Subject: Painting robot for large parts on conveyors

We build and run coating lines for farm machinery and vehicle frames. Our sprayers work from platforms in solvent mist, and we can no longer staff those jobs. We need a floor-standing six-axis painting robot arm, and would take 40 a year.

The wrist must reach 3,700 mm from the robot's vertical axis, with 5 kg of gun, bracket and hose on it. We make the gun's bracket to suit your mounting face, and hang the paint hoses ourselves. The robot must cover 220° round its foot. At full reach it should swing 90° from one hanger to the next within 1.5 s. Each wrist axis, moving alone, must turn at 360°/s to follow edges.

The foot, sockets included, stands on our 700 mm square concrete plinth. Our site hoist lifts 900 kg. The booth has solvent vapour and overspray all day, so the robot must be fit for zone 1 and sealed to IP65. It must also meet ISO 10218-1. Outside the booth there is 400 V three-phase and clean, dry compressed air. The control cabinet stands there too and is a separate order; its lines arrive at the back of the foot.

Our fitters must be able to change any motor with the arm still bolted together.

This is a mid-priced machine: buyers compare it with two years of a sprayer's wages, but they won't forgive downtime.

We assume that you have what most builders of industrial machinery have: fabrication, turning and milling of ordinary size but no large boring mill, and the usual outside suppliers of castings, forgings, mouldings, sheet work, extrusions, plastics, heat treatment, coatings, drives and electrics.

---

**What the booth and the reach demand**

The hardest case is the arm stretched out level. I estimate 165 kg for the upper arm, 86 for the forearm and 12 for the wrist. The moment at the shoulder is then 9.81 × (165 × 0.41 + 86 × 1.65 + 12 × 3.4 + 5 × 3.6) ≈ 2,630 N m. The elbow sees 9.81 × (86 × 0.25 + 12 × 2.0 + 5 × 2.2) ≈ 550 N m. The other cases are a full-speed run into a stop, and vapour near every motor.

**Reaching 3,700 mm from a small plinth**

1. *Jointed arm.* The shoulder lies 300 mm ahead of the waist axis, the upper arm is 1,400 long and the forearm 2,000: 3,700 in all. A 2,000 mm arm on a carriage would need 1,700 mm of travel. The 700 mm plinth has no room for that, and rails would collect paint.

2. *No balancer.* The shoulder drive is rated at 3,100 N m against 2,630 needed. A spring or gas balancer would add a mechanism in the mist to save torque that we already have. The price is that motor and brake hold the whole arm. The brake's torque isn't specified yet, and must be more than 2,630 / 192 = 14 N m.

3. *Welded upper arm.* Four 6 mm S235 plates form a box, cranked sideways so that the forearm lies in the plane of the waist axis. A 1.4 m casting would need a large pattern for 40 a year, and a boring mill. Just under the elbow the box is about 80 × 234 mm, with a section modulus of 200 cm³. Even the shoulder's whole peak of 8,800 N m would give only 44 MPa there, and the waist's 7,800 N m sideways about 75. The welds' fatigue is still to be calculated.

**Keeping sparks away from vapour**

4. *Ordinary servos in purged rooms.* Explosion-rated motors are heavier, and four of the six ride on the elbow. Instead, pedestal, turret, drum, elbow can and the oval can over the wrist motors are sealed and fed with air. Two relief valves each pass 50 L/min for 5 minutes: 500 L through about 100 L of room. Only intrinsically safe switches are live before that. Power is cut under 1 mbar.

**A light wrist at the end of a long tube**

5. *Wrist motors at the elbow.* Three motors with gearboxes weigh 3 × 4.25 = 12.75 kg. At the wrist, 2 m farther out, they would add 250 N m to elbow and shoulder, and need another purged room. They lie across the head instead.

6. *Belts, not nested shafts.* Three steel-cord belts, 32, 16 and 12 mm wide, run down the tube to nested shafts in the wrist. Long nested shafts would need steady bearings along the tube, and bevel gears in the head. The 32 mm belt gives axis 4 a stiffness of 2,730 N m/rad, so 50 N at the holder's face turns it 50 × 0.189 / 2,730 = 0.2°. A gun that hangs farther out turns it more.

7. *Forearm tube.* The belts' outer corners lie 54.5 mm from the tube's axis. A 127 × 4 mm tube of 6061 leaves them 5 mm; a 110 × 4 tube would foul them.

8. *Wrist set 178 mm aside.* The bare gun holder then swings past the tube with about 7 mm to spare, and past the wrist housing's neck with 4. Mitre gears carry axes 5 and 6 round the corners.

**Each axis: need against drive**

- Waist: stopping and starting only. 2,600 N m rated, 7,800 peak. 3,000 rpm through 163:1 gives 110°/s.
- Shoulder: 2,630 N m needed; drive 3,100, reducer 4,400. 93°/s through 192:1.
- Elbow: 550 needed; 1,078 rated. 112°/s through 160:1.
- Axis 4: about 21 needed (50 N × 0.189 m, plus the wrist's own weight); 35 rated.
- Axis 5: 50 × 0.092 = 4.6 from the load; 30 rated.
- Axis 6: 2.5 with the load 50 mm off its axis; 12 rated.
- All three wrist axes: 3,000 rpm / 40 = 450°/s.

**Stopping a runaway arm**

9. *Crush buffers.* Steel tubes fold at the stops: 110 mm long at the waist, over 77 mm at 66 kN, and 90 mm long at the shoulder, over 63 mm at 80 kN. I estimate 1,010 J at the shoulder's stop. With peak torque and gravity still pushing, it takes 1,010 / (80 − 39 − 11) = 34 mm, or 1,010 / (72 − 39 − 11) = 46 mm if the tubes fold a tenth softer. Tubes of 66 kN would need all their 63 mm, and a tenth softer 112; ones with that stroke would foul the drum flange. The waist brings 1,000 × 1.92² / 2 = 1,840 J. That takes 1,840 / (66 − 34) = 58 mm, or 1,840 / (59 − 34) = 74 mm a tenth softer, where a 90 mm tube has only 63. That leaves 3 mm of the 77, on an estimated inertia that must be worked out from the pieces. The longer tubes cost the waist 10° of its travel. Two Ø16 dowels hold the waist's block. The push passes 44 mm beside their middle, so the worse one takes about 0.84 of it: 0.84 × 66,000 / 201 = 276 MPa in shear, less what the friction under four M12 screws takes. The ISO 2338 pins drawn are unhardened and may yield; hardened ones to ISO 8734 must replace them. A crash test must prove both, and that the waist's tubes can fold beside the reducer's flange, 2 mm away. Before it, the width of the folds, the dowels, the stops' welds, the shock on the reducers and the elbow's aluminium buffers (20 mm at 35 kN) are to be calculated.

**True axes without a boring mill**

10. *Bedded seats.* Only the pedestal's tube with its ring, and the table with its hub, go on the mill after welding. The two pieces that carry the shoulder axis, the drum flange and the hub lid, are never welded. Each is set true in a fixture and bedded on steel-filled epoxy.

**Leads through moving joints**

11. *Through the waist.* The hollow reducer takes a cable tube of 60 mm bore. The bundle twists over 800 mm of free length: 120° / 0.8 m = 150° a metre.

12. *Outside the arm.* Two 36 mm conduits carry leads and purge air past shoulder and elbow. Two swivelling guides let them slide, and a clamp on the arm holds them. A loop on the head keeps the wrist's conduit out of the elbow's gap.

**How the pieces are made**

- Pedestal, turret and upper arm: S235 plate cut by laser, with turned rings, welded and painted.
- Head, oval can, wrist housing, wrist elbow and hand: A356 sand castings. Their hollow shapes suit cores, and patterns are affordable at 40 a year.
- Elbow cheeks and head plate: 6061, milled, located by dowels.
- Round motor cans: spun 5052. A press tool would not pay.
- Wrist spindles: 7075, turned. Shafts: 42CrMo4.
- Seal sleeves and tool shaft: stainless 420, with hardened and ground tracks.
- Conduit guides, loop and clamp: PA12, sintered without a mould.
- Gun holder: 6061, milled. It has a free side with two M6 threads and two Ø5 dowel holes for the bracket. A small plate is screwed to its other side.
- Bought: servos with brakes and encoders, cycloidal and planetary reducers, bearings, seals, belts, pulleys, mitre gears, buffers, sockets and valves.

**Order of assembly**

1. Bolt the waist reducer and stop block to the pedestal. Lower the turret on, and drive its screws from below through the floor hatch.
2. Fit cable tube, waist motor, drum flange, shoulder reducer and shoulder motor.
3. Bed the hub lid, and bolt the arm to the reducer.
4. Fit elbow reducer, far cheek and motor, then the head and the near cheek.
5. Build the forearm and wrist on the bench, and draw the belts through.
6. Join the forearm to the head. Hold each pulley in its belt through the head's window, push its shaft in, and fit its bearing cap and motor.
7. Jack the forearm out, pack the collar, draw each drive back in its slots to tension its belt, and add the shims.
8. Fit the leads, close the covers, test the purge and zero the axes.

For service, each motor comes out from under a screwed cover. The arm must be propped first, because the brake leaves with the motor. A makeshift prop can slip and drop the arm on a fitter, so the robot must come with two steel props that bolt across shoulder and elbow; their seats and bolts have to be worked out for more than 2,630 and 550 N m.

**Check against the brief**

The model below still lacks five things that this text calls for: glands at the foot, bolted props, hardened stop dowels, antistatic conduits with their holders, and a stated torque for the shoulder's brake. Each of them holds up the release.

- Reach 3,700 mm: met, 300 + 1,400 + 2,000, but only at the end of the elbow's travel: the arm is straight at 82.8° up, and the range ends at 83°.
- 5 kg: met in static torque on every axis, with the load's centre near the holder's face; the shoulder is tightest, at 2,630 of 3,100 N m. Heat isn't covered: what the motors can hold in their closed rooms must be calculated.
- 220° cover: met, 240°.
- 90° in 1.5 s: met by calculation. At about 1,000 kg m² and 7,800 N m it takes 1.57 / 1.92 + 0.25 ≈ 1.1 s.
- Wrist 360°/s alone: met, 450°/s.
- Plinth 700 mm: met with the sockets as drawn, 580 wide and 619 long. The glands may stand out 350 − 297 = 53 mm from their plate, which lies 297 mm behind the waist axis. The hold of the four M24 anchors, 115 mm from the edges, must be calculated; for that we need the concrete's grade and depth from the buyer.
- 900 kg: met, 780 kg.
- Motors changed in place: met at waist and wrist; at shoulder and elbow not until the bolted props are there.
- 400 V supply, connections at the back: met.
- IP65 and ISO 10218-1: to be tested, and zone 1 too once the foot, the conduits and their holders are changed. Zone 1 is not met as drawn, because the power and signal sockets at the foot are ordinary ones, with their contacts outside the purged rooms. Both lines must come in through glands certified for zone 1 and end on terminals inside the purged pedestal; they can then no longer be unplugged from outside. The 24 power and 37 signal poles still need a place there that a hand can reach. Against static charge, the 36 mm conduits and their PA12 holders must be of antistatic grades.
- Mid price: not costed; pieces and bought units must be priced against two years of a sprayer's wages.
- Downtime: not shown. The lives of reducers, bearings, belts and leads have to be worked out.

Weak spots that I accept:

- The belts are soft. I expect the gun to ring near 16 Hz, still to be tested.
- A mounted gun can hit the tube, so the controller must keep it off. This stays open until the buyer gives the gun's size and the limit is in the cabinet's order.
- The wrist axes are coupled, and lose speed when they turn together.
- Changing a belt means opening head and wrist and drawing the cross shafts.
- The stop block and its pedestal ring are reamed together and stay a pair.

design.py (build123d, millimetres) builds the pieces and their assembly, and ends with product, the parts list, where each made piece names the folder of its shop programs. Its other words: bodies: what moves as one, the first standing still; joins: how the copies of a body hold; joints: a tree, each at 0 in the pose drawn; couples: gears, screws, belts and cables; cables: drawn only; order: each copy with the way it comes from, and how far; show: about six seconds of the product at work; stands: false if it is held, hung or bolted down; mounted: what a wall, door or bench holds; yearly: how many are made in a year; spec: the ratings, loads, sizes and flows of such a product; drives: what moves each axis; tools: tool points with their payload; tolerances: datums, sizes and fits that matter, by piece. Part 1 of 6:

FILE: design.py
"""Six-axis painting robot: 3,700 mm reach, 5 kg payload, purged motor rooms, belt-driven wrist.

Each link has a frame on its axis with x forward, y to the robot's left and z up. Pieces are built in the frame of their link.
"""

import math
from dataclasses import dataclass, field, replace
from functools import cache, partial

from build123d import *


X, Y, Z = Vector(1, 0, 0), Vector(0, 1, 0), Vector(0, 0, 1)

# ---------------------------------------------------------------- Holes, screws and turned shapes

# ISO 4762 and ISO 273: pitch, clearance hole, head, counterbore, hexagon key
METRIC = {3: (0.5, 3.4, 5.5, 6.5, 2.5), 4: (0.7, 4.5, 7, 8, 3), 5: (0.8, 5.5, 8.5, 10, 4), 6: (1, 6.6, 10, 11, 5),
          8: (1.25, 9, 13, 15, 6), 10: (1.5, 11, 16, 18, 8), 12: (1.75, 13.5, 18, 20, 10)}
DRILL_POINT = math.tan(math.radians(31))  # height of a 118 degree point for each mm of radius
PLAY = 0.05  # a made spigot is this much under its bore
NIP = 0.2  # a retainer's flange stands this far off its face, so that the screws clamp the bearing
SEAT_PLAY = 0.15  # between a reducer's pilot and its seat
BED_PLAY = 1  # round the spigot of a piece that is set true in a fixture, and bedded there
LEAD_IN = 0.8  # the chamfer at the mouth of a milled seat
EDGE_BREAK = 0.3  # on cut edges that a hand meets: milled on aluminium and on the hub's lid, dressed by hand on the large steel plates and tubes; small pieces are tumbled


@dataclass(frozen=True)
class Bore:
    """A drilled hole that starts at a point and runs along way; tapped if it has a thread, blind if it has a point."""
    at: Vector
    way: Vector
    d: float
    depth: float
    blind: bool = False
    thread: float = 0
    pitch: float = 0
    thread_depth: float = 0
    sink: float = 0  # counterbore
    sink_depth: float = 0
    cone: float = 0  # countersink
    reamed: bool = False

    def solid(self, lead=0):
        mouth = self.cone or self.sink or self.thread or self.d
        step = self.sink_depth or self.thread_depth
        side = [(-lead, 0), (-lead, mouth / 2)]
        if self.cone:
            side += [(0, mouth / 2)] * bool(lead) + [((mouth - self.d) / 2, self.d / 2)]
        elif 0 < step < self.depth:
            side += [(step, mouth / 2), (step, self.d / 2)]
        r = side[-1][1]
        side += [(self.depth, r), (self.depth + self.blind * r * DRILL_POINT, 0)]
        shape = Solid.revolve(Face(Wire.make_polygon([(r, 0, t) for t, r in side])), 360, Axis.Z)
        return Plane(self.at, z_dir=self.way).location * shape


def tapped(at, way, m, depth, through=False, pitch=None):
    pitch = pitch or METRIC[m][0]
    core = round(m - pitch + 0.01, 1)
    return Bore(Vector(at), way, core, depth + (0 if through else round(3 * pitch)), not through, m, pitch, depth)


@dataclass(frozen=True)
class Bolts:
    """Screws M m x length that cross a joint face at spots, along way.

    grip: from the head to that face; sunk: how deep the head's seat lies; washer: bore, outside and thickness of the one under the head.
    """
    m: int
    length: int
    spots: list
    way: Vector
    grip: float
    sunk: float = 0
    washer: tuple = ()

    def clear(self, gap=0):
        """The holes of the clamped piece, which ends gap short of the joint face."""
        d, through = METRIC[self.m][1], self.grip + self.sunk
        sink, depth = (self.washer[1] + 1, self.sunk + self.washer[2]) if self.washer else (METRIC[self.m][3], self.sunk)
        counterbore = {"sink": sink, "sink_depth": depth} if self.sunk else {}
        return [Bore(Vector(p) - self.way * through, self.way, d, through - gap, **counterbore) for p in self.spots]

    def tapped(self, through=0):
        depth = through or math.ceil(self.length - self.grip + 1.5 * METRIC[self.m][0])
        return [tapped(p, self.way, self.m, depth, bool(through)) for p in self.spots]

    def seats(self):
        return [Plane(Vector(p) - self.way * self.grip, z_dir=-self.way).location for p in self.spots]

    def on(self, plane):
        """The same screws where the piece that they hold stands on plane."""
        return replace(self, spots=[plane.from_local_coords(Vector(p)) for p in self.spots], way=plane.from_local_coords(self.way) - plane.origin)

    def repeated(self, shifts):
        return replace(self, spots=[Vector(s) + p for s in shifts for p in self.spots])


def polar(axis, r, angle, station):
    """A point at radius r about axis; about Y, angles run from x toward z."""
    u, v = (X, Y) if axis is Z else (X, Z) if axis is Y else (Y, Z)
    return axis * station + u * r * math.cos(math.radians(angle)) + v * r * math.sin(math.radians(angle))


def circle_of(axis, d, count, station, first=0):
    return [polar(axis, d / 2, first + 360 * k / count, station) for k in range(count)]


def milled_seat(at, way, d, depth):
    return Bore(Vector(at), way, d, depth, cone=d + 2 * LEAD_IN)


def broken_mouths(holes):
    """The edge breaks at the counterbores among holes."""
    return [Bore(h.at, h.way, h.sink, h.sink_depth, cone=h.sink + 2 * EDGE_BREAK) for h in holes if h.sink]


def grease_port(axis, d, angle, station):
    """A radial M10 x 1 hole in a reducer's flange of diameter d."""
    return tapped(polar(axis, d / 2, angle, station), -polar(axis, 1, angle, 0), 10, 8, pitch=1)


def zero_hole(axis, d, angle, station):
    """A radial hole in a link of diameter d. With the axis at zero, a two-pin gauge enters it and its fellow across the joint"""
    return Bore(polar(axis, d / 2, angle, station), -polar(axis, 1, angle, 0), 4, 4, blind=True)


def clamping_holes(spots, way, depth):
    """Through holes with sunk mouths for the screws that hold a ring while its seat is skimmed; the mating face covers them"""
    return [hole for p in spots for hole in (Bore(p, way, METRIC[6][1], depth), Bore(p, way, 15, 8, blind=True))]


@dataclass(frozen=True)
class Round:
    """A turned shape. outside and inside list (diameter, from, to) along axis; edges names the chamfers that differ from edge."""
    axis: Vector
    outside: list
    inside: list = field(default_factory=list)
    edge: float = 0.5
    edges: dict = field(default_factory=dict)

    def grooves(self):
        return [b for a, b, c in zip(self.outside, self.outside[1:], self.outside[2:]) if a[0] == c[0] > b[0] and b[2] - b[1] < 7]

    def corners(self):
        """The half section along the outside and back along the inside, as station, radius, chamfer and the ways to its two neighbours."""
        start, end = self.outside[0][1], self.outside[-1][2]
        bores = self.inside or [(0, start, end)]
        bores = [(0, start, bores[0][1])] * (bores[0][1] > start) + bores + [(0, bores[-1][2], end)] * (bores[-1][2] < end)
        points = [(t, d / 2) for d, *span in self.outside for t in span] + [(t, d / 2) for d, *span in bores for t in span][::-1]
        sharp = [t for _, *span in self.grooves() for t in span]
        for k, (t, r) in enumerate(points):
            back, on = Vector(points[k - 1]) - Vector(t, r), Vector(points[(k + 1) % len(points)]) - Vector(t, r)
            size = self.edges.get((2 * r, t), min(self.edge, 0.4 * back.length, 0.4 * on.length))
            broken = r and size >= 0.2 and back.cross(on).Z > 0 and (t not in sharp or k >= 2 * len(self.outside))
            yield t, r, size if broken else 0, (back, on)

    def outline(self):
        """The half section with its chamfers, as (station, radius)."""
        points = []
        for t, r, size, ways in self.corners():
            points += [(round(t + size * v.X, 3), round(r + size * v.Y, 3)) for v in map(Vector.normalized, ways)] if size else [(t, r)]
        return points

    def solid(self):
        section = Face(Wire.make_polygon([polar(self.axis, r, 45, t) for t, r in self.outline()]))
        return Solid.revolve(section, 360, Axis((0, 0, 0), self.axis))


def drill(holes, lead=0):
    """Cuts holes in the part that is being built; lead: how far before its start a hole on a curved face is cleared."""
    add([hole.solid(lead) for hole in holes], mode=Mode.SUBTRACT)


def rims(plate, axis):
    """The outer edges of both faces of a plate that lies across axis."""
    return [edge for face in plate.faces().filter_by(axis) for edge in face.outer_wire().edges()]


def turned(shape, holes=(), keyways=()):
    with BuildPart() as piece:
        add(shape.solid())
        if holes:
            drill(holes)
        for key in keyways:
            add(key.slot(), mode=Mode.SUBTRACT)
    return piece.part


def across(y):
    """The sketch plane at y, with sketch x forward and sketch y up; its normal is -y."""
    return Plane.XZ.offset(-y)


@dataclass(frozen=True)
class Keyed:
    """A DIN 6885 A key in a shaft of diameter d, with its middle at station along axis, on the side toward."""
    d: float
    width: float
    height: float
    length: float
    depth: float
    axis: Vector
    station: float
    toward: Vector = X

    def floor(self):
        return Plane(self.axis * self.station + self.toward * (self.d / 2 - self.depth), x_dir=self.axis, z_dir=self.toward)

    def slot(self):
        return Solid.extrude(self.floor() * Face(Wire(slot_outline(self.length, self.width))), self.toward * self.height)

    def hub_depth(self):
        """From the axis to the floor of the keyway in the hub."""
        return self.d / 2 - self.depth + self.height + 0.3

    def hub_slot(self, reach=200):
        plane = Plane(self.axis * (self.station - reach / 2) - self.toward.cross(self.axis) * self.width / 2, x_dir=self.axis, z_dir=self.toward)
        return Solid.make_box(reach, self.width, self.hub_depth(), plane)


def slot_outline(length, width):
    a, r = (length - width) / 2, width / 2
    return [Edge.make_line((-a, -r), (a, -r)), Edge.make_three_point_arc((a, -r), (a + r, 0), (a, r)),
            Edge.make_line((a, r), (-a, r)), Edge.make_three_point_arc((-a, r), (-a - r, 0), (-a, -r))]


@dataclass(frozen=True)
class Strip:
    """A bent plate seen along its bends: one face follows path, and the metal lies to its left (to its right if t < 0)."""
    path: list
    t: float
    radius: float

    def headings(self):
        return [(Vector(b) - Vector(a)).normalized() for a, b in zip(self.path, self.path[1:])]

    def turns(self):
        ways = self.headings()
        return [math.degrees(math.atan2(a.cross(b).Z, a.dot(b))) for a, b in zip(ways, ways[1:])]

    def other_face(self):
        lefts = [Z.cross(way) for way in self.headings()]
        mitres = [lefts[0], *((a + b) / (1 + a.dot(b)) for a, b in zip(lefts, lefts[1:])), lefts[-1]]
        return [Vector(p) + m * self.t for p, m in zip(self.path, mitres)]

    def section(self):
        other = self.other_face()
        with BuildSketch() as section:
            with BuildLine():
                Polyline(*self.path, *other[::-1], close=True)
            make_face()
            for corner, opposite, turn in zip(self.path[1:], other[1:], self.turns()):
                outer, inner = (corner, opposite) if turn * self.t > 0 else (opposite, corner)
                fillet(section.vertices().sort_by_distance(outer)[0], self.radius + abs(self.t))
                fillet(section.vertices().sort_by_distance(inner)[0], self.radius)
        return section.sketch.face()


def chord_angle(length, r):
    return 2 * math.degrees(math.asin(length / 2 / r))


@dataclass(frozen=True)
class Stop:
    """A hard stop: a sector of a ring on z = 0, half degrees to each side of x. Its ends stand square to a buffer that spans gap degrees at radius r."""
    inner: float
    outer: float
    thickness: float
    r: float
    half: float
    gap: float

    def outline(self):
        ends = [[polar(Z, self.r, side * self.half, 0) + polar(Z, reach, side * (self.half + self.gap / 2), 0) for reach in (-self.thickness, self.thickness)] for side in (-1, 1)]
        with BuildSketch() as outline:
            Circle(self.outer)
            Circle(self.inner, mode=Mode.SUBTRACT)
            Polygon(*ends[0], X * 2 * self.outer, *ends[1][::-1], align=None, mode=Mode.INTERSECT)
        return outline.sketch

    def buffer_holes(self, side, z, from_faces=False):
        """The hole for a buffer's pin in one end, and the thread for the set screw that holds the pin: from the rim, or one from each face."""
        end, out = polar(Z, self.r, side * self.half, z), polar(Z, 1, side * (self.half + self.gap / 2), 0)
        way, (*_, pin, length) = Z.cross(out) * -side, CRUSH_BUFFER
        on_pin = end + way * length / 2
        walls = [(Z, self.thickness - z), (-Z, z)] if from_faces else [(out, math.sqrt(self.outer**2 - on_pin.dot(way) ** 2) - on_pin.dot(out))]
        return [Bore(end, way, pin + 0.2, length + 2, blind=True), *(tapped(on_pin + up * (wall + 1), -up, BUFFER_SCREW[0], round(wall - pin / 4), True) for up, wall in walls)]


def along(path, v):
    """The first coordinate of a path of (u, v) points at v."""
    (u0, v0), (u1, v1) = next(((a, b) for a, b in zip(path, path[1:]) if v <= b[1]), path[-2:])
    return u0 + (u1 - u0) * (v - v0) / (v1 - v0)


def on_circle(centre, r, angle):
    return (centre[0] + r * math.cos(math.radians(angle)), centre[1] + r * math.sin(math.radians(angle)))


# ---------------------------------------------------------------- Axes and pose

SHOULDER_AHEAD, SHOULDER_HEIGHT = 300, 645
UPPER_ARM = 1400
FOREARM_AHEAD, FOREARM_RISE = 1984, 250  # 2000 from the elbow axis to the wrist
WRIST_SIDE, WRIST_DROP = 178, 165  # from the tube to axis 5, where the holder swings clear of tube and neck, and along it to axis 6

WAIST_ANGLE, SHOULDER_ANGLE, ELBOW_ANGLE, PITCH_ANGLE, YAW_ANGLE = 59, -38, 29, 30, 18
WAIST_RANGE, SHOULDER_RANGE, ELBOW_RANGE, WRIST_RANGE = (-120, 120), (-60, 120), (-83, 75), (-360, 360)
OVERRUN = 3  # degrees from the end of a range to its hard stop
CRUSH_BUFFER, BUFFER_SCREW = (32, 90, 10, 16), (6, 8)  # diameter, height, pin, its length; the set screw that holds the pin
WAIST_BUFFER = (CRUSH_BUFFER[0], 110, *CRUSH_BUFFER[2:])  # longer, on the same pin

BASE = Rot(0, 0, -90)
TURRET = BASE * Rot(0, 0, WAIST_ANGLE)
SHOULDER = TURRET * Pos(SHOULDER_AHEAD, 0, SHOULDER_HEIGHT)
ARM = SHOULDER * Rot(0, SHOULDER_ANGLE, 0)
EYE = ARM * Pos(0, 0, UPPER_ARM)
FOREARM = EYE * Rot(0, ELBOW_ANGLE, 0)
TUBE = FOREARM * Pos(0, 0, FOREARM_RISE)
BARREL = TUBE * Pos(FOREARM_AHEAD, 0, 0)
WRIST = BARREL * Rot(0, PITCH_ANGLE, 0)
APEX = WRIST * Pos(0, WRIST_SIDE, 0) * Rot(180, 0, 0)  # where axes 4 and 5 cross; z runs along axis 5 to the hand
HAND = APEX * Rot(0, 0, YAW_ANGLE)
TOOL = HAND * Pos(0, 0, WRIST_DROP)  # x is axis 6

GASKET, SEALED = 2, 1.7  # NBR sheet of 50 Shore A as cut, and the gap that it is squeezed into
# Screws are 8.8, at the reducers 10.9. All are set with thread lock, which also seals them; ports and metal-to-metal joints take sealant.

# ---------------------------------------------------------------- Servo motors


@dataclass(frozen=True)
class Plug:
    """A keyed circular plug, whose coupling nut goes depth far onto its socket's thread of 1 mm pitch."""
    d: float
    length: float
    thread: float
    depth: float = 8


@dataclass(frozen=True)
class Servo:
    """A flanged AC servo with brake and encoder. Its flange face is z = 0 and its shaft points to -z."""
    flange: float
    plate: float
    pilot: float
    circle: float
    screw: int
    length: float
    shaft_length: float
    key: Keyed
    plugs: tuple  # for power and brake, and for the encoder

    def bolts(self, centre, axis, station, length):
        return Bolts(self.screw, length, [Vector(centre) + p for p in circle_of(axis, self.circle, 4, station, 45)], -axis, self.plate)

    def stations(self):
        """Where the stator ends, and where the brake ends."""
        return round(0.62 * self.length), round(0.82 * self.length)

    def sockets(self):
        """The mouths of its two angled sockets, as planes that look along the plugs: to each side of the encoder, or on the smallest motor side by side on the brake."""
        brake = self.stations()[1]
        if self.flange < 100:
            return [Plane(((self.flange + plug.d) / 2 + 1, side * (plug.d + 3) / 2, brake - 5), x_dir=X, z_dir=Z) for side, plug in zip((1, -1), self.plugs)]
        return [Plane((-side * plug.d / 2, side * (0.28 * self.flange + plug.d / 2 + 1), (brake + self.length) / 2), x_dir=Y, z_dir=X) for side, plug in zip((1, -1), self.plugs)]


MAIN_PLUG, ELBOW_PLUG, ENCODER_PLUG, WRIST_PLUG = Plug(28, 75, 23, 10), Plug(22, 55, 17), Plug(22, 44, 17), Plug(19, 42, 15)
MAIN_SERVO = Servo(180, 18, 114.3, 200, 12, 290, 65, Keyed(35, 10, 8, 32, 5, Z, -47), (MAIN_PLUG, ENCODER_PLUG))
ELBOW_SERVO = Servo(130, 12, 110, 145, 8, 168, 50, Keyed(22, 6, 6, 32, 3.5, Z, -31), (ELBOW_PLUG, ENCODER_PLUG))
WRIST_SERVO = Servo(60, 7, 50, 70, 5, 140, 30, Keyed(14, 5, 5, 20, 3, Z, -18), (WRIST_PLUG, WRIST_PLUG))

# ---------------------------------------------------------------- Pedestal

FLOOR_SIDE, FLOOR_T, FLOOR_CORNER = 580, 25, 45
ANCHOR_SQUARE, ANCHOR_M, ANCHOR_LENGTH = 470, 24, 55  # the rods are bonded 210 deep into the floor, and drawn from the floor up
ANCHOR_WASHER, ANCHOR_NUT = (25, 44, 4), (ANCHOR_M, 36, 21.5)
ANCHOR_HOLES = [Bore(Vector(x, y, FLOOR_T), -Z, 26, FLOOR_T) for x in (-ANCHOR_SQUARE / 2, ANCHOR_SQUARE / 2) for y in (-ANCHOR_SQUARE / 2, ANCHOR_SQUARE / 2)]
HATCH_D, HATCH_RING_D, HATCH_RING_T, HATCH_OPENING, HATCH_LID_D, HATCH_LID_T = 330, 410, 15, 376, 372, 3
HATCH_BOLTS = Bolts(5, 12, circle_of(Z, 352, 16, FLOOR_T), Z, HATCH_LID_T + SEALED)
PEDESTAL_D, PEDESTAL_WALL, PEDESTAL_TUBE_TOP, PEDESTAL_TOP = 508, 12, 140, 165

WAIST_PILOT, WAIST_FLANGE_D, WAIST_FLANGE_TOP = 360, 420, 205  # hollow cycloidal reducer
WAIST_FOOT, WAIST_CARRIER_D, WAIST_CARRIER_TOP = 150, 340, 295
RING_FOOT = PEDESTAL_TUBE_TOP - 10  # its spigot stands in the tube
RING_D, RING_LAND, RING_PAD_D = 496, PEDESTAL_TOP - 2, WAIST_FLANGE_D + 4  # the reducer sits on a raised pad
PEDESTAL_RING = Round(Z, [(PEDESTAL_D - 2 * PEDESTAL_WALL - 1, RING_FOOT, PEDESTAL_TUBE_TOP), (RING_D, PEDESTAL_TUBE_TOP, RING_LAND), (RING_PAD_D, RING_LAND, PEDESTAL_TOP)],
                      [(WAIST_PILOT + SEAT_PLAY, RING_FOOT, PEDESTAL_TOP)], 1, {(RING_D, RING_LAND): 4})
RING_CLAMPING = clamping_holes(circle_of(Z, 392, 4, PEDESTAL_TOP, 45), -Z, PEDESTAL_TOP - RING_FOOT)
WAIST_ZERO = 150
RING_ZERO = zero_hole(Z, RING_D, WAIST_ZERO, 150)
WAIST_CASE_BOLTS = Bolts(12, 60, circle_of(Z, 392, 16, PEDESTAL_TOP, 11.25), -Z, WAIST_FLANGE_TOP - PEDESTAL_TOP)
WAIST_NIPPLE_WELL = Bore(polar(Z, WAIST_FLANGE_D / 2, 22.5, 185), -polar(Z, 1, 22.5, 0), 18, 9)  # the stop dog passes over the nipple
WAIST_NIPPLE = replace(grease_port(Z, WAIST_FLANGE_D, 0, 0), at=WAIST_NIPPLE_WELL.at + WAIST_NIPPLE_WELL.way * WAIST_NIPPLE_WELL.depth, way=WAIST_NIPPLE_WELL.way)

# The connector box behind the pedestal. Its plate comes off with the sockets on it, and opens the pedestal to a hand
SOCKET_HEIGHT, FRAME_FACE, FRAME_T, FRAME_WIDTH, FRAME_TOP = 78, -285, 15, 270, 130
FRAME_WINDOW, TUBE_WINDOW = (224, 66), 48  # width and height; the angle of the opening in the tube
HOOD_WIDTH, HOOD_TOP, HOOD_T = 250, 125, 8
SOCKET_PLATE_SIZE, SOCKET_PLATE_T, SOCKET_REACH = (FRAME_WIDTH, 102), 10, 24  # the sockets' backs lie SOCKET_REACH behind its face
SOCKET_FACE = FRAME_FACE - SEALED - SOCKET_PLATE_T
SOCKET_PLATE_BOLTS = Bolts(5, 20, [(FRAME_FACE, 48 * (k - 2.5), SOCKET_HEIGHT + side * 41.5) for side in (-1, 1) for k in range(6)] + [(FRAME_FACE, side * 124, SOCKET_HEIGHT) for side in (-1, 1)],
                           X, SOCKET_PLATE_T + SEALED)
CONDUIT_THREAD, CONDUIT_PITCH = 32, 1.5  # M32 x 1.5, as on the signal socket
AIR_THREAD, AIR_PITCH, AIR_CORE = 13.16, 1.337, 11.8  # G1/4
POWER_SOCKET, POWER_FLANGE, POWER_CUTOUT = Plane((SOCKET_FACE, -38, SOCKET_HEIGHT), x_dir=Y, z_dir=-X), (140, 43, 5), (108, 35)  # bulkhead housing of size 24B
POWER_BOLTS = Bolts(4, 12, [(x, y, 0) for x in (-65, 65) for y in (-16, 16)], -Z, POWER_FLANGE[2])
SIGNAL_PORT = tapped((SOCKET_FACE, 60, SOCKET_HEIGHT), X, CONDUIT_THREAD, SOCKET_PLATE_T, True, CONDUIT_PITCH)
SENSOR_PORT = tapped((SOCKET_FACE, 98, SOCKET_HEIGHT + 16), X, 16, SOCKET_PLATE_T, True, CONDUIT_PITCH)
AIR_INLET = Bore(Vector(SOCKET_FACE, 98, SOCKET_HEIGHT - 16), X, AIR_CORE, SOCKET_PLATE_T, False, AIR_THREAD, AIR_PITCH, SOCKET_PLATE_T)

# The leads are clipped on the floor of the pedestal and under the roof of the turret. They twist as one bundle in the 800 mm between, by 150 of their 180 degrees a metre
CLIP_D, CLIP_WIDTH, CLIP_BAND, CLIP_TAB, CLIP_REACH = 40, 15, 2, 1.6, 38  # a loop clamp: bundle, width, band with its lining, tab, from the bundle to the screw
CLIP_RISE = CLIP_D / 2 + CLIP_BAND
CLIP_BOLT = Bolts(6, 8, [(0, 0, 0)], -Z, CLIP_TAB)
PEDESTAL_CLIP = Plane((-186, -CLIP_REACH, FLOOR_T + HATCH_RING_T), x_dir=Y, z_dir=Z)

LUG_PALM, LUG_TUBE, LUG_END = (6.4, 10, 1.7), (3.8, 5.5, 8), 18  # earth lug: hole, width and thickness; bore, outside and length; from its screw to its mouth
EARTH_BOLT = Bolts(6, 10, [(0, 0, 0)], -Z, LUG_PALM[2])
PEDESTAL_EARTH = Plane((FRAME_FACE + FRAME_T / 2, 48, FRAME_TOP), x_dir=Y, z_dir=Z)  # for the booth's bonding lead

# The waist's hard stop lies in the open gap under the skirt, where its buffers are changed with a hexagon key. Two dowels take the blow.
# Their holes are drilled and reamed through block and ring together, with the block screwed down, and the two stay a pair
STOP_R, STOP_ANGLE, BUFFER_HEIGHT = 234.5, 250, 185
STOP_BLOCK = Stop(213, 252, 40, STOP_R, 21, chord_angle(WAIST_BUFFER[1], STOP_R))
STOP_BOLTS = Bolts(12, 60, [polar(Z, 229, a, 0) for a in (-7.5, -2.5, 2.5, 7.5)], -Z, STOP_BLOCK.thickness)
STOP_DOWEL, STOP_DOWELS = (16, 60), [polar(Z, 229, a, 0) for a in (-12.5, 12.5)]
STOP_SEAT = Plane(Z * RING_LAND, x_dir=polar(Z, 1, STOP_ANGLE, 0), z_dir=Z)
WAIST_BUFFER_HOLES = [STOP_BLOCK.buffer_holes(side, BUFFER_HEIGHT - RING_LAND) for side in (-1, 1)]

# ---------------------------------------------------------------- Turret

TABLE_D, TABLE_UNDER, TABLE_TOP, TABLE_MARGIN = 610, 365, 385, 10
SKIRT_D, SKIRT_WALL, SKIRT_FOOT = 508, 6.5, 210
SKIRT_ZERO = zero_hole(Z, SKIRT_D, WAIST_ZERO, SKIRT_FOOT + 10)
WAIST_HUB_D, STOP_DOG_FOOT = 430, RING_LAND + 5  # the dog is welded between the hub and the skirt, and reaches down to the buffers
STOP_DOG = Stop(WAIST_HUB_D / 2, SKIRT_D / 2 - SKIRT_WALL, 150, STOP_R, 180 - WAIST_RANGE[1] - OVERRUN - STOP_BLOCK.half - STOP_BLOCK.gap, STOP_BLOCK.gap)
LIFTING_M = 16  # four eye bolts take the place of the plugs to lift the folded robot
LIFTING_HOLES = [tapped(polar(Z, 280, a, TABLE_TOP), -Z, LIFTING_M, TABLE_TOP - TABLE_UNDER, True, 2) for a in (-120, -72, 72, 120)]
TABLE_GREASE_OUTLET = tapped((0, -100, TABLE_TOP), -Z, 10, TABLE_TOP - TABLE_UNDER, True, 1)

# The cable tube turns with the turret. Its two O-rings close the gear room against the reducer's carrier and the table
CABLE_WAY, CABLE_TUBE_BORE, CABLE_TUBE_FOOT = 72, 60, WAIST_FOOT - 8
CABLE_TUBE_D, CABLE_TUBE_RING = CABLE_WAY - 0.1, (67, 3)
RING_LEAD_IN, RING_LEAD_ANGLE = 3, 20  # the cone by which the rings enter each of the two bores from below
CABLE_TUBE_GROOVES = [(67.2, z - 2, z + 2) for z in (WAIST_FOOT + 25, TABLE_TOP - 10)]
CABLE_TUBE = Round(Z, [(108, CABLE_TUBE_FOOT, WAIST_FOOT), (CABLE_TUBE_D, WAIST_FOOT, CABLE_TUBE_GROOVES[0][1]), CABLE_TUBE_GROOVES[0], (CABLE_TUBE_D, CABLE_TUBE_GROOVES[0][2], CABLE_TUBE_GROOVES[1][1]),
                       CABLE_TUBE_GROOVES[1], (CABLE_TUBE_D, CABLE_TUBE_GROOVES[1][2], TABLE_TOP)],
                   [(CABLE_TUBE_BORE, CABLE_TUBE_FOOT, TABLE_TOP)], 1, {(CABLE_TUBE_BORE, z): 3 for z in (CABLE_TUBE_FOOT, TABLE_TOP)})
CABLE_TUBE_BOLTS = Bolts(5, 16, circle_of(Z, 92, 4, WAIST_FOOT), Z, WAIST_FOOT - CABLE_TUBE_FOOT)
CLIP_POST, CLIP_HEIGHT = (16, 16, 37), 715  # it stands out from the turret's near wall
TURRET_CLIP = Plane((CLIP_REACH, -CLIP_RISE, CLIP_HEIGHT), x_dir=-X, z_dir=Y)
TABLE_EARTH = Plane(polar(Z, 280, -60, TABLE_UNDER), x_dir=-Y, z_dir=-Z)  # for the lead that bonds the upper arm
TURRET_EARTH = Plane.XY.shift_origin((-130, -32, 0)).offset(TABLE_TOP)

MODULE, PINION_TEETH, WHEEL_TEETH, BACKLASH = 3, 22, 78, 0.12  # the waist's first stage
WAIST_MOTOR_AT = Vector(-0.8, 0.6, 0) * (MODULE * (PINION_TEETH + WHEEL_TEETH) / 2)
WAIST_MOTOR = TURRET * Pos(WAIST_MOTOR_AT + Z * TABLE_TOP)
WAIST_MOTOR_BOLTS = MAIN_SERVO.bolts(WAIST_MOTOR_AT, Z, TABLE_TOP, 35)
PINION_FACE, PINION_END = 36, -MAIN_SERVO.shaft_length - 0.5
PINION_BLANK = Round(Z, [(MODULE * (PINION_TEETH + 2), PINION_END, PINION_END + PINION_FACE)], [(MAIN_SERVO.key.d, PINION_END, PINION_END + PINION_FACE)])
PINION_WASHER = (9, 44, 4)
PINION_BOLT = Bolts(8, 20, [(0, 0, -MAIN_SERVO.shaft_length)], Z, PINION_WASHER[2] + 0.5)
WHEEL_SPAN = (TABLE_TOP + PINION_END + 3, TABLE_TOP + PINION_END + PINION_FACE - 3)
WAIST_HUB = Round(Z, [(WAIST_HUB_D, WAIST_CARRIER_TOP - 5, TABLE_UNDER)],
                  [(WAIST_CARRIER_D + SEAT_PLAY, WAIST_CARRIER_TOP - 5, WAIST_CARRIER_TOP), (250, WAIST_CARRIER_TOP, TABLE_UNDER)], 1)
PINION_POCKET_D, PINION_POCKET_FLOOR = 84, 303
WAIST_MOTOR_ANGLE = math.degrees(math.atan2(WAIST_MOTOR_AT.Y, WAIST_MOTOR_AT.X))
WAIST_HUB_CLAMPING = clamping_holes([polar(Z, 148, WAIST_MOTOR_ANGLE + a, WAIST_CARRIER_TOP) for a in (42, 162, 282)], Z, TABLE_UNDER - WAIST_CARRIER_TOP)
TABLE_CLAMPING = [tapped((h.at.X, h.at.Y, TABLE_TOP), -Z, 8, TABLE_TOP - TABLE_UNDER, True) for h in WAIST_HUB_CLAMPING if not h.blind]  # in line with those, and plugged after machining
WAIST_CARRIER_BOLTS = Bolts(12, 130, [polar(Z, 148, WAIST_MOTOR_ANGLE + group + k, WAIST_CARRIER_TOP) for group in (60, 180, 300) for k in (-27, -9, 9, 27)], Z, 110, 35)

BOX_NEAR, BOX_FAR, BOX_REAR, BOX_FRONT, BOX_T = -74, 205, -240, 205, 15
BOX_CORNER_Z, BOX_CORNER_R, BOX_BACK_TOP = 742, 40, 690
DRUM_D, DRUM_BORE, DRUM_START, DRUM_BAND_D, DRUM_BAND, DRUM_END = 390, 358, -46, 406, 210, 232
DRUM_CENTRE = (SHOULDER_AHEAD, SHOULDER_HEIGHT)
ROOF_T, ROOF_HEM, ROOF_GAP = 4, 625, 3
ROOF_PEAK = on_circle(DRUM_CENTRE, DRUM_D / 2, 120)
ROOF_WAY = (Vector(ROOF_PEAK) - Vector(BOX_REAR, BOX_CORNER_Z)).normalized()
BOX_MIDDLE, BOX_INSIDE = (BOX_NEAR + BOX_FAR) / 2, BOX_FAR - BOX_NEAR - 2 * BOX_T
ROOF_GASKET = Strip([(BOX_REAR, ROOF_HEM), (BOX_REAR, BOX_CORNER_Z), tuple(Vector(ROOF_PEAK) - ROOF_WAY * ROOF_GAP)[:2]], GASKET, BOX_CORNER_R)
ROOF = Strip([tuple(p)[:2] for p in replace(ROOF_GASKET, t=SEALED).other_face()], ROOF_T, BOX_CORNER_R + SEALED)
ROOF_SEAT = Plane((BOX_REAR, BOX_MIDDLE, BOX_CORNER_Z), x_dir=(ROOF_WAY.X, 0, ROOF_WAY.Y), z_dir=(-ROOF_WAY.Y, 0, ROOF_WAY.X))  # the top of the box, from its rear corner
ROOF_BAR = (25, 15, BOX_INSIDE)  # across the box, with its lower front edge on the drum
DRUM_UNDER_ROOF = ROOF_SEAT.to_local_coords(Vector(SHOULDER_AHEAD, BOX_MIDDLE, SHOULDER_HEIGHT))
ROOF_BAR_AT = DRUM_UNDER_ROOF.X - math.sqrt((DRUM_D / 2) ** 2 - (DRUM_UNDER_ROOF.Z + ROOF_BAR[1]) ** 2) - ROOF_BAR[0] / 2
ROOF_SCREW_ROW, ROOF_SCREW_PITCH = (BOX_INSIDE + BOX_T) / 2, 83
SIDE_SCREWS = [ROOF_BAR_AT - k * ROOF_SCREW_PITCH for k in range(5)]
BAR_SCREWS = [-ROOF_SCREW_ROW / 3, ROOF_SCREW_ROW / 3]
ROOF_BOLTS = Bolts(6, 12, [ROOF_SEAT.from_local_coords(p) for p in (*((s, side * ROOF_SCREW_ROW) for side in (-1, 1) for s in SIDE_SCREWS), *((ROOF_BAR_AT, y) for y in BAR_SCREWS))],
                   -ROOF_SEAT.z_dir, ROOF_T + SEALED)
HEM_BOLTS = Bolts(6, 12, [(BOX_REAR, BOX_MIDDLE + y, BOX_BACK_TOP - 25) for y in (-120, -40, 40, 120)], X, ROOF_T + SEALED)
WINDOW_SIZE, WINDOW_Z, REAR_COVER_SIZE, REAR_COVER_T = (215, 150), 505, (275, 210), 20
REAR_BOLTS = Bolts(6, 20, [(BOX_REAR, BOX_MIDDLE + y, WINDOW_Z + z) for y in (-78, -26, 26, 78) for z in (-90, 90)], X, REAR_COVER_T + SEALED - 8, 8)
REAR_FACE = BOX_REAR - SEALED - REAR_COVER_T
REAR_PORTS = [tapped((REAR_FACE, -20, WINDOW_Z + z), X, CONDUIT_THREAD, REAR_COVER_T, True, CONDUIT_PITCH) for z in (52, -30)]  # far enough apart for the second elbow to be screwed in
SWITCH_PORT = Bore(Vector(REAR_FACE, 100, WINDOW_Z), X, AIR_CORE, REAR_COVER_T, False, AIR_THREAD, AIR_PITCH, REAR_COVER_T)

BOARD_SIZE, BOARD_T, BOARD_AT, BOARD_HOLE, STANDOFF = (60, 110), 1.6, Vector(62, 115, TABLE_TOP), 3.2, 12
BOARD_HOLES = [Vector(x * (BOARD_SIZE[0] / 2 - 5), y * (BOARD_SIZE[1] / 2 - 5), 0) for x in (-1, 1) for y in (-1, 1)]
AXIS_NAMES = ("waist", "shoulder", "elbow", "pitch", "yaw", "roll")
BOARD_TERMINALS = {"drives": (21, 0), **{axis: (-21, 14 * (k - 2.5)) for k, axis in enumerate(AXIS_NAMES)}}
STANDOFF_HOLES = [tapped(BOARD_AT + p, -Z, 3, 8) for p in BOARD_HOLES]
BOARD_BOLTS = Bolts(3, 6, [BOARD_AT + p + Z * STANDOFF for p in BOARD_HOLES], -Z, BOARD_T)

SHOULDER_FACE, SHOULDER_MOTOR_FACE = -90, -34
SHOULDER_PILOT, SHOULDER_FLANGE_D, SHOULDER_FLANGE_T, SHOULDER_CARRIER_D, SHOULDER_OUTPUT = 328, 370, 40, 280, -229  # cycloidal reducer
# The flange carries the seats of reducer and motor. It is not welded: the reducer's screws clamp it to the drum's ring
DRUM_RING_FACE, DRUM_BOSS_D = BOX_NEAR - 2, 310
DRUM_FLANGE = Round(Y, [(404, SHOULDER_FACE, DRUM_RING_FACE), (DRUM_BOSS_D, DRUM_RING_FACE, SHOULDER_MOTOR_FACE)],
                    [(SHOULDER_PILOT + SEAT_PLAY, SHOULDER_FACE, -81), (280, -81, -66), (MAIN_SERVO.pilot, -66, SHOULDER_MOTOR_FACE)], 1)
DRUM_RING = Round(Y, [(DRUM_D, DRUM_RING_FACE, DRUM_START), (DRUM_BORE - 1, DRUM_START, DRUM_START + 6)], [(DRUM_BOSS_D + BED_PLAY, DRUM_RING_FACE, DRUM_START + 6)], 1)
DRUM_LIP = DRUM_RING_FACE - SHOULDER_FACE
SHOULDER_CASE_BOLTS = Bolts(12, 70, circle_of(Y, 348, 24, DRUM_RING_FACE, 7.5), Y, SHOULDER_FLANGE_T + DRUM_LIP)
SHOULDER_NIPPLE, SHOULDER_GREASE_OUTLET = (grease_port(Y, SHOULDER_FLANGE_D, a, SHOULDER_FACE - 11) for a in (0, 180))
SHOULDER_ZERO = 165
DRUM_FLANGE_ZERO = zero_hole(Y, DRUM_FLANGE.outside[0][0], SHOULDER_ZERO, SHOULDER_FACE + 6)
SHOULDER_MOTOR = SHOULDER * Plane(Y * SHOULDER_MOTOR_FACE, x_dir=-X, z_dir=Y).location
SHOULDER_MOTOR_BOLTS = MAIN_SERVO.bolts((0, 0, 0), Y, SHOULDER_MOTOR_FACE, 35)
DRUM = Round(Y, [(DRUM_D, DRUM_START, DRUM_BAND), (DRUM_BAND_D, DRUM_BAND, DRUM_END)], [(DRUM_BORE, DRUM_START, DRUM_END)], 1, {(DRUM_BAND_D, DRUM_BAND): 4})
DRUM_CABLE_HOLE = Bore(polar(Y, DRUM_D / 2, 150, 10), -polar(Y, 1, 150, 0), 48, 22)
CAN_T = 3
DRUM_CAN_D, DRUM_CAN_END, DRUM_CAN_RIM = 360, 320, 404
DRUM_CAN = Strip([(0, DRUM_CAN_END), (DRUM_CAN_D / 2, DRUM_CAN_END), (DRUM_CAN_D / 2, DRUM_END + SEALED + CAN_T), (DRUM_CAN_RIM / 2, DRUM_END + SEALED + CAN_T)], -CAN_T, 5)
DRUM_CAN_BOLTS = Bolts(6, 16, circle_of(Y, 386, 12, DRUM_END, 15), -Y, CAN_T + SEALED)
# One stop lies on the turret's near wall and one on the arm's inner plate, and the buffer of each meets the bare end of the other
SHOULDER_STOP_R, SHOULDER_STOP_ANGLE = 230, 224
SHOULDER_GAP = chord_angle(CRUSH_BUFFER[1], SHOULDER_STOP_R)
SHOULDER_STOP = Stop(210, 250, 40, SHOULDER_STOP_R, (360 - SHOULDER_RANGE[1] + SHOULDER_RANGE[0] - 2 * OVERRUN - 2 * SHOULDER_GAP) / 4, SHOULDER_GAP)
ARM_STOP_ANGLE = SHOULDER_STOP_ANGLE + SHOULDER_RANGE[0] - OVERRUN - 2 * SHOULDER_STOP.half - SHOULDER_GAP
SHOULDER_BUFFER_HOLES = SHOULDER_STOP.buffer_holes(1, SHOULDER_STOP.thickness / 2, True)  # each stop has its set screw in its free face

# ---------------------------------------------------------------- Upper arm

HUB_D, HUB_OUTER, HUB_INNER, HUB_MOUTH = 410, -237, -112, 350
HUB = Round(Y, [(HUB_D, HUB_OUTER, HUB_INNER)], [(HUB_MOUTH, HUB_OUTER, -203), (378, -203, HUB_INNER)], 1)
LID_FACE, LID_BOSS = -255, -258
HUB_LID = Round(Y, [(300, LID_BOSS, LID_FACE), (HUB_D, LID_FACE, HUB_OUTER), (HUB_MOUTH - BED_PLAY, HUB_OUTER, SHOULDER_OUTPUT + 4)],
                [(SHOULDER_CARRIER_D, SHOULDER_OUTPUT, SHOULDER_OUTPUT + 4)], 1, {(HUB_D, LID_FACE): 3})
HUB_BOLTS = Bolts(10, 30, circle_of(Y, 378, 16, HUB_OUTER), Y, 13, HUB_OUTER - LID_FACE - 13)
HUB_ZERO = zero_hole(Y, HUB_D, SHOULDER_ZERO, HUB_INNER - 10)
ARM_EARTH = Plane(polar(Y, 62, 140, LID_BOSS), x_dir=polar(Y, 1, 75, 0), z_dir=-Y)  # behind the conduits
SHOULDER_CARRIER_BOLTS = Bolts(12, 35, [polar(Y, 105, side + a, SHOULDER_OUTPUT) for side in (0, 180) for a in (-21, 0, 21, 61.5, 80.5, 99.5, 118.5)], Y, 13, SHOULDER_OUTPUT - LID_BOSS - 13)

ARM_T, ARM_BEND_R, EYE_D = 6, 10, 260
ARM_KNEE, ARM_NECK = 480, 980  # where the side plates are bent
ARM_FRONT = Strip([on_circle((0, 0), HUB_D / 2, 26), on_circle((0, UPPER_ARM), EYE_D / 2, -32)], -ARM_T, ARM_BEND_R)  # (x, z)
ARM_REAR = Strip([on_circle((0, 0), HUB_D / 2, 143), (-80, 460), on_circle((0, UPPER_ARM), EYE_D / 2, 212)], ARM_T, ARM_BEND_R)
ARM_OUTER = Strip([(-230, 0), (-230, ARM_KNEE), (-150, ARM_NECK), (-10, UPPER_ARM)], -ARM_T, ARM_BEND_R)  # (y, z)
ARM_INNER = Strip([(-117, 0), (-117, ARM_KNEE), (50, UPPER_ARM)], ARM_T, ARM_BEND_R)
ARM_VENT = (-173, 250, 4)  # y, z, diameter

EYE_NEAR, EYE_FAR = -57, 45
ELBOW_PILOT, ELBOW_FLANGE_D, ELBOW_FLANGE_END = 204, 244, 68  # cycloidal reducer
ELBOW_PILOT_END, EYE_ROOM_D = EYE_FAR - 20, ELBOW_PILOT - 4
# The reducer alone locates the axis: the support bearing is pressed lightly into its ring, and slides on the trunnion
TRUNNION_BEARING, TRUNNION_SEAT, TRUNNION_PLAY, SUPPORT_PRESS = (100, 125, 13), -75, 0.02, 0.01
TRUNNION_SHOULDER = TRUNNION_SEAT + TRUNNION_BEARING[2] + 1
ELBOW_EYE = Round(Y, [(TRUNNION_BEARING[0] - TRUNNION_PLAY, TRUNNION_SEAT, TRUNNION_SHOULDER), (107, TRUNNION_SHOULDER, EYE_NEAR), (EYE_D, EYE_NEAR, EYE_FAR)],
                  [(70, TRUNNION_SEAT, -48), (0, -48, -36), (EYE_ROOM_D, -36, ELBOW_PILOT_END - 1), (ELBOW_PILOT + SEAT_PLAY, ELBOW_PILOT_END - 1, EYE_FAR)], 1,
                  {(EYE_ROOM_D, ELBOW_PILOT_END - 1): 0.3})
ELBOW_ZERO = 190
EYE_ZERO = zero_hole(Y, EYE_D, ELBOW_ZERO, EYE_NEAR + 7)
ELBOW_CASE_BOLTS = Bolts(8, 40, circle_of(Y, 226, 16, EYE_FAR), -Y, ELBOW_FLANGE_END - EYE_FAR)
ELBOW_NIPPLE, ELBOW_GREASE_OUTLET = (grease_port(Y, ELBOW_FLANGE_D, 11.25 + a, EYE_FAR + 12) for a in (0, 180))

CONDUIT_D, CONDUIT_APART = 36, 52
CLAMP_WIDTH, CLAMP_HALF, CLAMP_LONG, CLAMP_SINK = 100, 24, 120, 8
GUIDE_LENGTH, GUIDE_BORE, GUIDE_PLAY = 40, CONDUIT_D + 1, 0.4  # a guide swivels on its post, and the conduits slide through it
CLAMP_SCREWS_APART, CLAMP_RIB = 70, (2, 12)  # a rib at each end: how far it stands out, and its width
EARTH_EYE, EARTH_EYE_D, EARTH_EYE_BORE = Vector(-30, 0, -5), 14, 7  # under a guide, for the upper arm's earth lead
SLEEVE_LENGTH, SLEEVE_FLANGE = 2 * CLAMP_HALF - CLAMP_SINK, 1.5
POST_SLEEVE, CLAMP_SLEEVE = (8.2, 12, 16), (6.2, 10, 14)  # bore, outside and flange of the sleeves that bear the screws' pull
POST_LENGTH = 52
CONDUIT_POST = Round(Z, [(48, 0, 6), (36, 6, POST_LENGTH)], [(8.5, 0, POST_LENGTH)], edges={(8.5, POST_LENGTH): 0.2})
POST_BOLT = Bolts(8, 100, [(0, 0, 0)], -Z, POST_LENGTH + SLEEVE_LENGTH)
CLAMP_BOLTS = Bolts(6, 50, [(0, y, 0) for y in (-CLAMP_SCREWS_APART / 2, CLAMP_SCREWS_APART / 2)], -Z, SLEEVE_LENGTH)
POST_BOSS_T = 12  # a flat seat for the post on the round skirt
POST_BOSS = Round(Z, [(48, -POST_BOSS_T, 0)])
POST_BOSS_HOLE = tapped((0, 0, 0), -Z, POST_BOLT.m, POST_BOSS_T, True)
# The seats of the two guides and of the clamp: z points away from the robot, and the conduits run along y.
SKIRT_SEAT = Plane(polar(Z, SKIRT_D / 2 + POST_BOSS_T, -90, 275), x_dir=polar(Y, 1, -70, 0), z_dir=-Y)
HUB_SEAT = Plane(Y * LID_BOSS, x_dir=polar(Y, 1, -30, 0), z_dir=-Y)
ARM_SEAT = Plane((10, along(ARM_OUTER.path, 880), 880), x_dir=X, z_dir=X.cross(Vector(0, *tuple(ARM_OUTER.headings()[1])[:2])))
LID_POST_HOLE = tapped(HUB_SEAT.origin, Y, POST_BOLT.m, 12)
ARM_CLAMP_HOLES = [tapped(ARM_SEAT.from_local_coords(p), -ARM_SEAT.z_dir, CLAMP_BOLTS.m, ARM_T, True) for p in CLAMP_BOLTS.spots]

# ---------------------------------------------------------------- Elbow

HEAD_HALF, CHEEK_T, CHEEK_R, CHEEK_TOP = 80, 30, 128, 168
CHEEK_OUT = HEAD_HALF + CHEEK_T
PLATE_UNDER, HEAD_UNDER, PLATE_CORNER = 135, 170, 1
CHEEK_ROW = (PLATE_UNDER + CHEEK_TOP) / 2
CHEEK_BOLTS = {side: Bolts(12, 40, [(x, side * HEAD_HALF, CHEEK_ROW) for x in (-75, -25, 25, 75)], -side * Y, 19, CHEEK_T - 19, (13, 20, 2)) for side in (-1, 1)}
DOWEL_D, DOWEL_LENGTH, DOWEL_DEPTH = 8, 40, 14
CHEEK_DOWELS = {side: [Vector(x, side * HEAD_HALF, CHEEK_ROW) for x in (-108, 108)] for side in (-1, 1)}
CARRIER_PIN_HOLES = circle_of(Y, 165, 2, HEAD_HALF)
# A cheek's rear dowel locates it on the head plate, and its front dowel clocks it in a slot of the plate. On the reducer, the pilot locates the far cheek,
# and one dowel in the carrier clocks it in a slot of the cheek. Each slot points at what locates, and so takes up the error in their distance
CARRIER_DOWEL_AT, CARRIER_DOWEL_LENGTH = CARRIER_PIN_HOLES[0], 24
DOWEL_SLOT_WIDTH, DOWEL_SLIDE = DOWEL_D + PLAY, 1.5
PLATE_SLOT_DEPTH, CHEEK_SLOT_DEPTH = DOWEL_DEPTH + 1, CARRIER_DOWEL_LENGTH - DOWEL_DEPTH + 1
CHEEK_ZERO = zero_hole(Y, 2 * CHEEK_R, ELBOW_ZERO, -HEAD_HALF - 8)
SUPPORT_PILOT, SUPPORT_FLOAT = 140, 0.4  # the ring centres itself on its bearing before its screws are set
SUPPORT_RING = Round(Y, [(SUPPORT_PILOT - SUPPORT_FLOAT, -HEAD_HALF - 8, -HEAD_HALF), (240, -HEAD_HALF, EYE_NEAR - 2)],
                     [(118, -HEAD_HALF - 8, TRUNNION_SEAT), (TRUNNION_BEARING[1] - SUPPORT_PRESS, TRUNNION_SEAT, EYE_NEAR - 2)])
SUPPORT_BOLTS = Bolts(6, 35, circle_of(Y, 216, 12, -HEAD_HALF), Y, 25, CHEEK_T - 25)
ELBOW_COVER = Round(Y, [(180, -CHEEK_OUT - 5, -CHEEK_OUT), (SUPPORT_PILOT - 0.2, -CHEEK_OUT, -CHEEK_OUT + 4)], edges={(180, -CHEEK_OUT - 5): 1.5})
COVER_BOLTS = Bolts(4, 12, circle_of(Y, 164, 4, -CHEEK_OUT), Y, 3, 2)
ELBOW_CARRIER_BOLTS = Bolts(12, 35, circle_of(Y, 165, 8, HEAD_HALF, 22.5), -Y, 18, CHEEK_T - 18, (13, 24, 2.5))
ELBOW_MOTOR = FOREARM * Plane(Y * CHEEK_OUT, x_dir=-X, z_dir=Y).location
ELBOW_MOTOR_BOLTS = ELBOW_SERVO.bolts((0, 0, 0), Y, CHEEK_OUT, 25)

ELBOW_CAN_D, ELBOW_CAN_END, ELBOW_CAN_RIM, ELBOW_CAN_PORT = 200, 330, 238, 32.5
ELBOW_CAN = Strip([(ELBOW_CAN_PORT / 2, ELBOW_CAN_END), (ELBOW_CAN_D / 2, ELBOW_CAN_END), (ELBOW_CAN_D / 2, CHEEK_OUT + SEALED + CAN_T), (ELBOW_CAN_RIM / 2, CHEEK_OUT + SEALED + CAN_T)], -CAN_T, 5)
ELBOW_CAN_BOLTS = Bolts(5, 16, circle_of(Y, 222, 8, CHEEK_OUT, 22.5), -Y, CAN_T + SEALED)
VENT_R = 83  # the can's purge air leaves through a valve under the motor, and down through the cheek
ELBOW_VENT = Bore(Vector(0, CHEEK_OUT, -VENT_R), -Y, AIR_CORE, 18, True, AIR_THREAD, AIR_PITCH, 9)
ELBOW_OUTLET = Bore(Vector(0, CHEEK_OUT - 14, -CHEEK_R), Z, 6, CHEEK_R - VENT_R, True)
ELBOW_BUFFER, ELBOW_BUFFER_X = (30, 36, 8, 12), 164  # crush buffers too, one behind the axis and one as far ahead of it
ELBOW_BUFFER_Y = 5  # each lands where the arm's inner plate backs its front or rear plate
ELBOW_BUFFER_HOLES = [tapped((side * ELBOW_BUFFER_X, ELBOW_BUFFER_Y, PLATE_UNDER), Z, 8, 15) for side in (-1, 1)]

# ---------------------------------------------------------------- Head and wrist drives (sizes from the tube's axis)

HEAD_REAR, HEAD_FRONT, HEAD_CORNER = -180, 215, 50
HEAD_HEIGHT = 2 * (FOREARM_RISE - HEAD_UNDER)
HEAD_ROOM = (-166, 193, 62, 66)  # rear, front and half width at the mouth, ceiling
HEAD_ROOM_DRAFT, HEAD_ROOM_R = 2, 12
PLATE_BOLTS = Bolts(8, 40, [(x, y, -HEAD_HEIGHT / 2) for x in (-140, -50, 50, 160) for y in (-71, 71)], Z, 26, HEAD_UNDER - PLATE_UNDER - 26)
# Through the window in the head's top, a hand holds each pulley in its belt while the cross shaft is pushed in
HEAD_WINDOW, HEAD_WINDOW_X, HEAD_WINDOW_R, HEAD_LID_LAND, HEAD_LID_T = (292, 104), 35, 12, 9, 4
HEAD_TOP = Plane((HEAD_WINDOW_X, 0, HEAD_HEIGHT / 2))
HEAD_LID_ROWS = HEAD_WINDOW[0] / 2 + HEAD_LID_LAND, HEAD_WINDOW[1] / 2 + 14
HEAD_LID_BOLTS = Bolts(4, 12, [(k * (HEAD_LID_ROWS[0] - 5) / 2, side * HEAD_LID_ROWS[1], 0) for k in range(-2, 3) for side in (-1, 1)]
                       + [(end * HEAD_LID_ROWS[0], side * HEAD_LID_ROWS[1] / 3, 0) for end in (-1, 1) for side in (-1, 1)], -Z, HEAD_LID_T + SEALED).on(HEAD_TOP)
# The wrist's conduit slides through a slanted loop on the head's rear face, which keeps it out of the gap between head plate and arm
LOOP_BORE, LOOP_WALL, LOOP_T, LOOP_FOOT, LOOP_REACH = 46, 9, 18, (90, 8), 58  # the foot's length and thickness; from the face to the loop's middle
LOOP_SEAT = Plane((HEAD_REAR, -10, -40), x_dir=polar(X, 1, 135, 0), z_dir=-X)
LOOP_BOLTS = Bolts(5, 16, [(side * (LOOP_FOOT[0] / 2 - 6), 0, 0) for side in (-1, 1)], -Z, LOOP_FOOT[1] + 1, washer=(5.3, 10, 1))

DRIVE_X = (-92, 18, 128)  # the cross shafts of axes 4, 5 and 6
DRIVE_SLIDE = 2  # each way: gearbox and cap stand in slots, so that each belt is set by itself
DRIVES = [Pos(x, 0, 0) for x in DRIVE_X]
CAP_D, CAP_FACE, CAP_PILOT, PLUG_D = 106, -92, 60, 58
CROSS_D, CROSS_SHOULDER, LANE = 20, 40, 20
CROSS_BEARING, CROSS_SEAT = (CROSS_D, 42, 12), CROSS_SHOULDER - 5 * LANE
CROSS_END, CROSS_FLOAT = CROSS_SEAT - CROSS_BEARING[2], 0.5  # the gearbox locates the shaft, and this bearing's outer ring floats
BEARING_CAP = Round(Y, [(CAP_D, CAP_FACE, -HEAD_HALF), (CAP_PILOT - PLAY, -HEAD_HALF, CROSS_SEAT + 4)],
                    [(CROSS_BEARING[1], CAP_FACE, CROSS_SEAT + CROSS_FLOAT), (36, CROSS_SEAT + CROSS_FLOAT, CROSS_SEAT + 4)], edges={(CAP_D, CAP_FACE): 1.5})
CAP_BOLTS = Bolts(5, 16, circle_of(Y, 86, 8, -HEAD_HALF), Y, 7.5, -HEAD_HALF - CAP_FACE - 7.5)
PLUG_RING, PLUG_GROOVE, PLUG_FIT = (37, 2.5), (38, CAP_FACE + 3, CAP_FACE + 6.3), CROSS_BEARING[1] + 0.08  # the O-ring seals and holds the plug when the acetal has crept
PLUG_LIFT = 1  # a blade goes under the head to prise it out
CAP_PLUG = Round(Y, [(PLUG_D, CAP_FACE - 3 - PLUG_LIFT, CAP_FACE - PLUG_LIFT), (PLUG_D - 6, CAP_FACE - PLUG_LIFT, CAP_FACE), (PLUG_FIT, CAP_FACE, PLUG_GROOVE[1]), PLUG_GROOVE, (PLUG_FIT, PLUG_GROOVE[2], CROSS_END - CROSS_FLOAT)],
                 [(32, CAP_FACE + 1, CROSS_END - CROSS_FLOAT)], edges={(PLUG_D, CAP_FACE - 3 - PLUG_LIFT): 1})
GEARBOX_PILOT, GEARBOX_FLANGE_T, GEARBOX_OUTPUT, GEARBOX_END = 70, 8, 56, 150  # planetary gearbox with flange output
GEARBOX_BOLTS = Bolts(5, 18, circle_of(Y, 93, 8, HEAD_HALF, 22.5), -Y, GEARBOX_FLANGE_T)
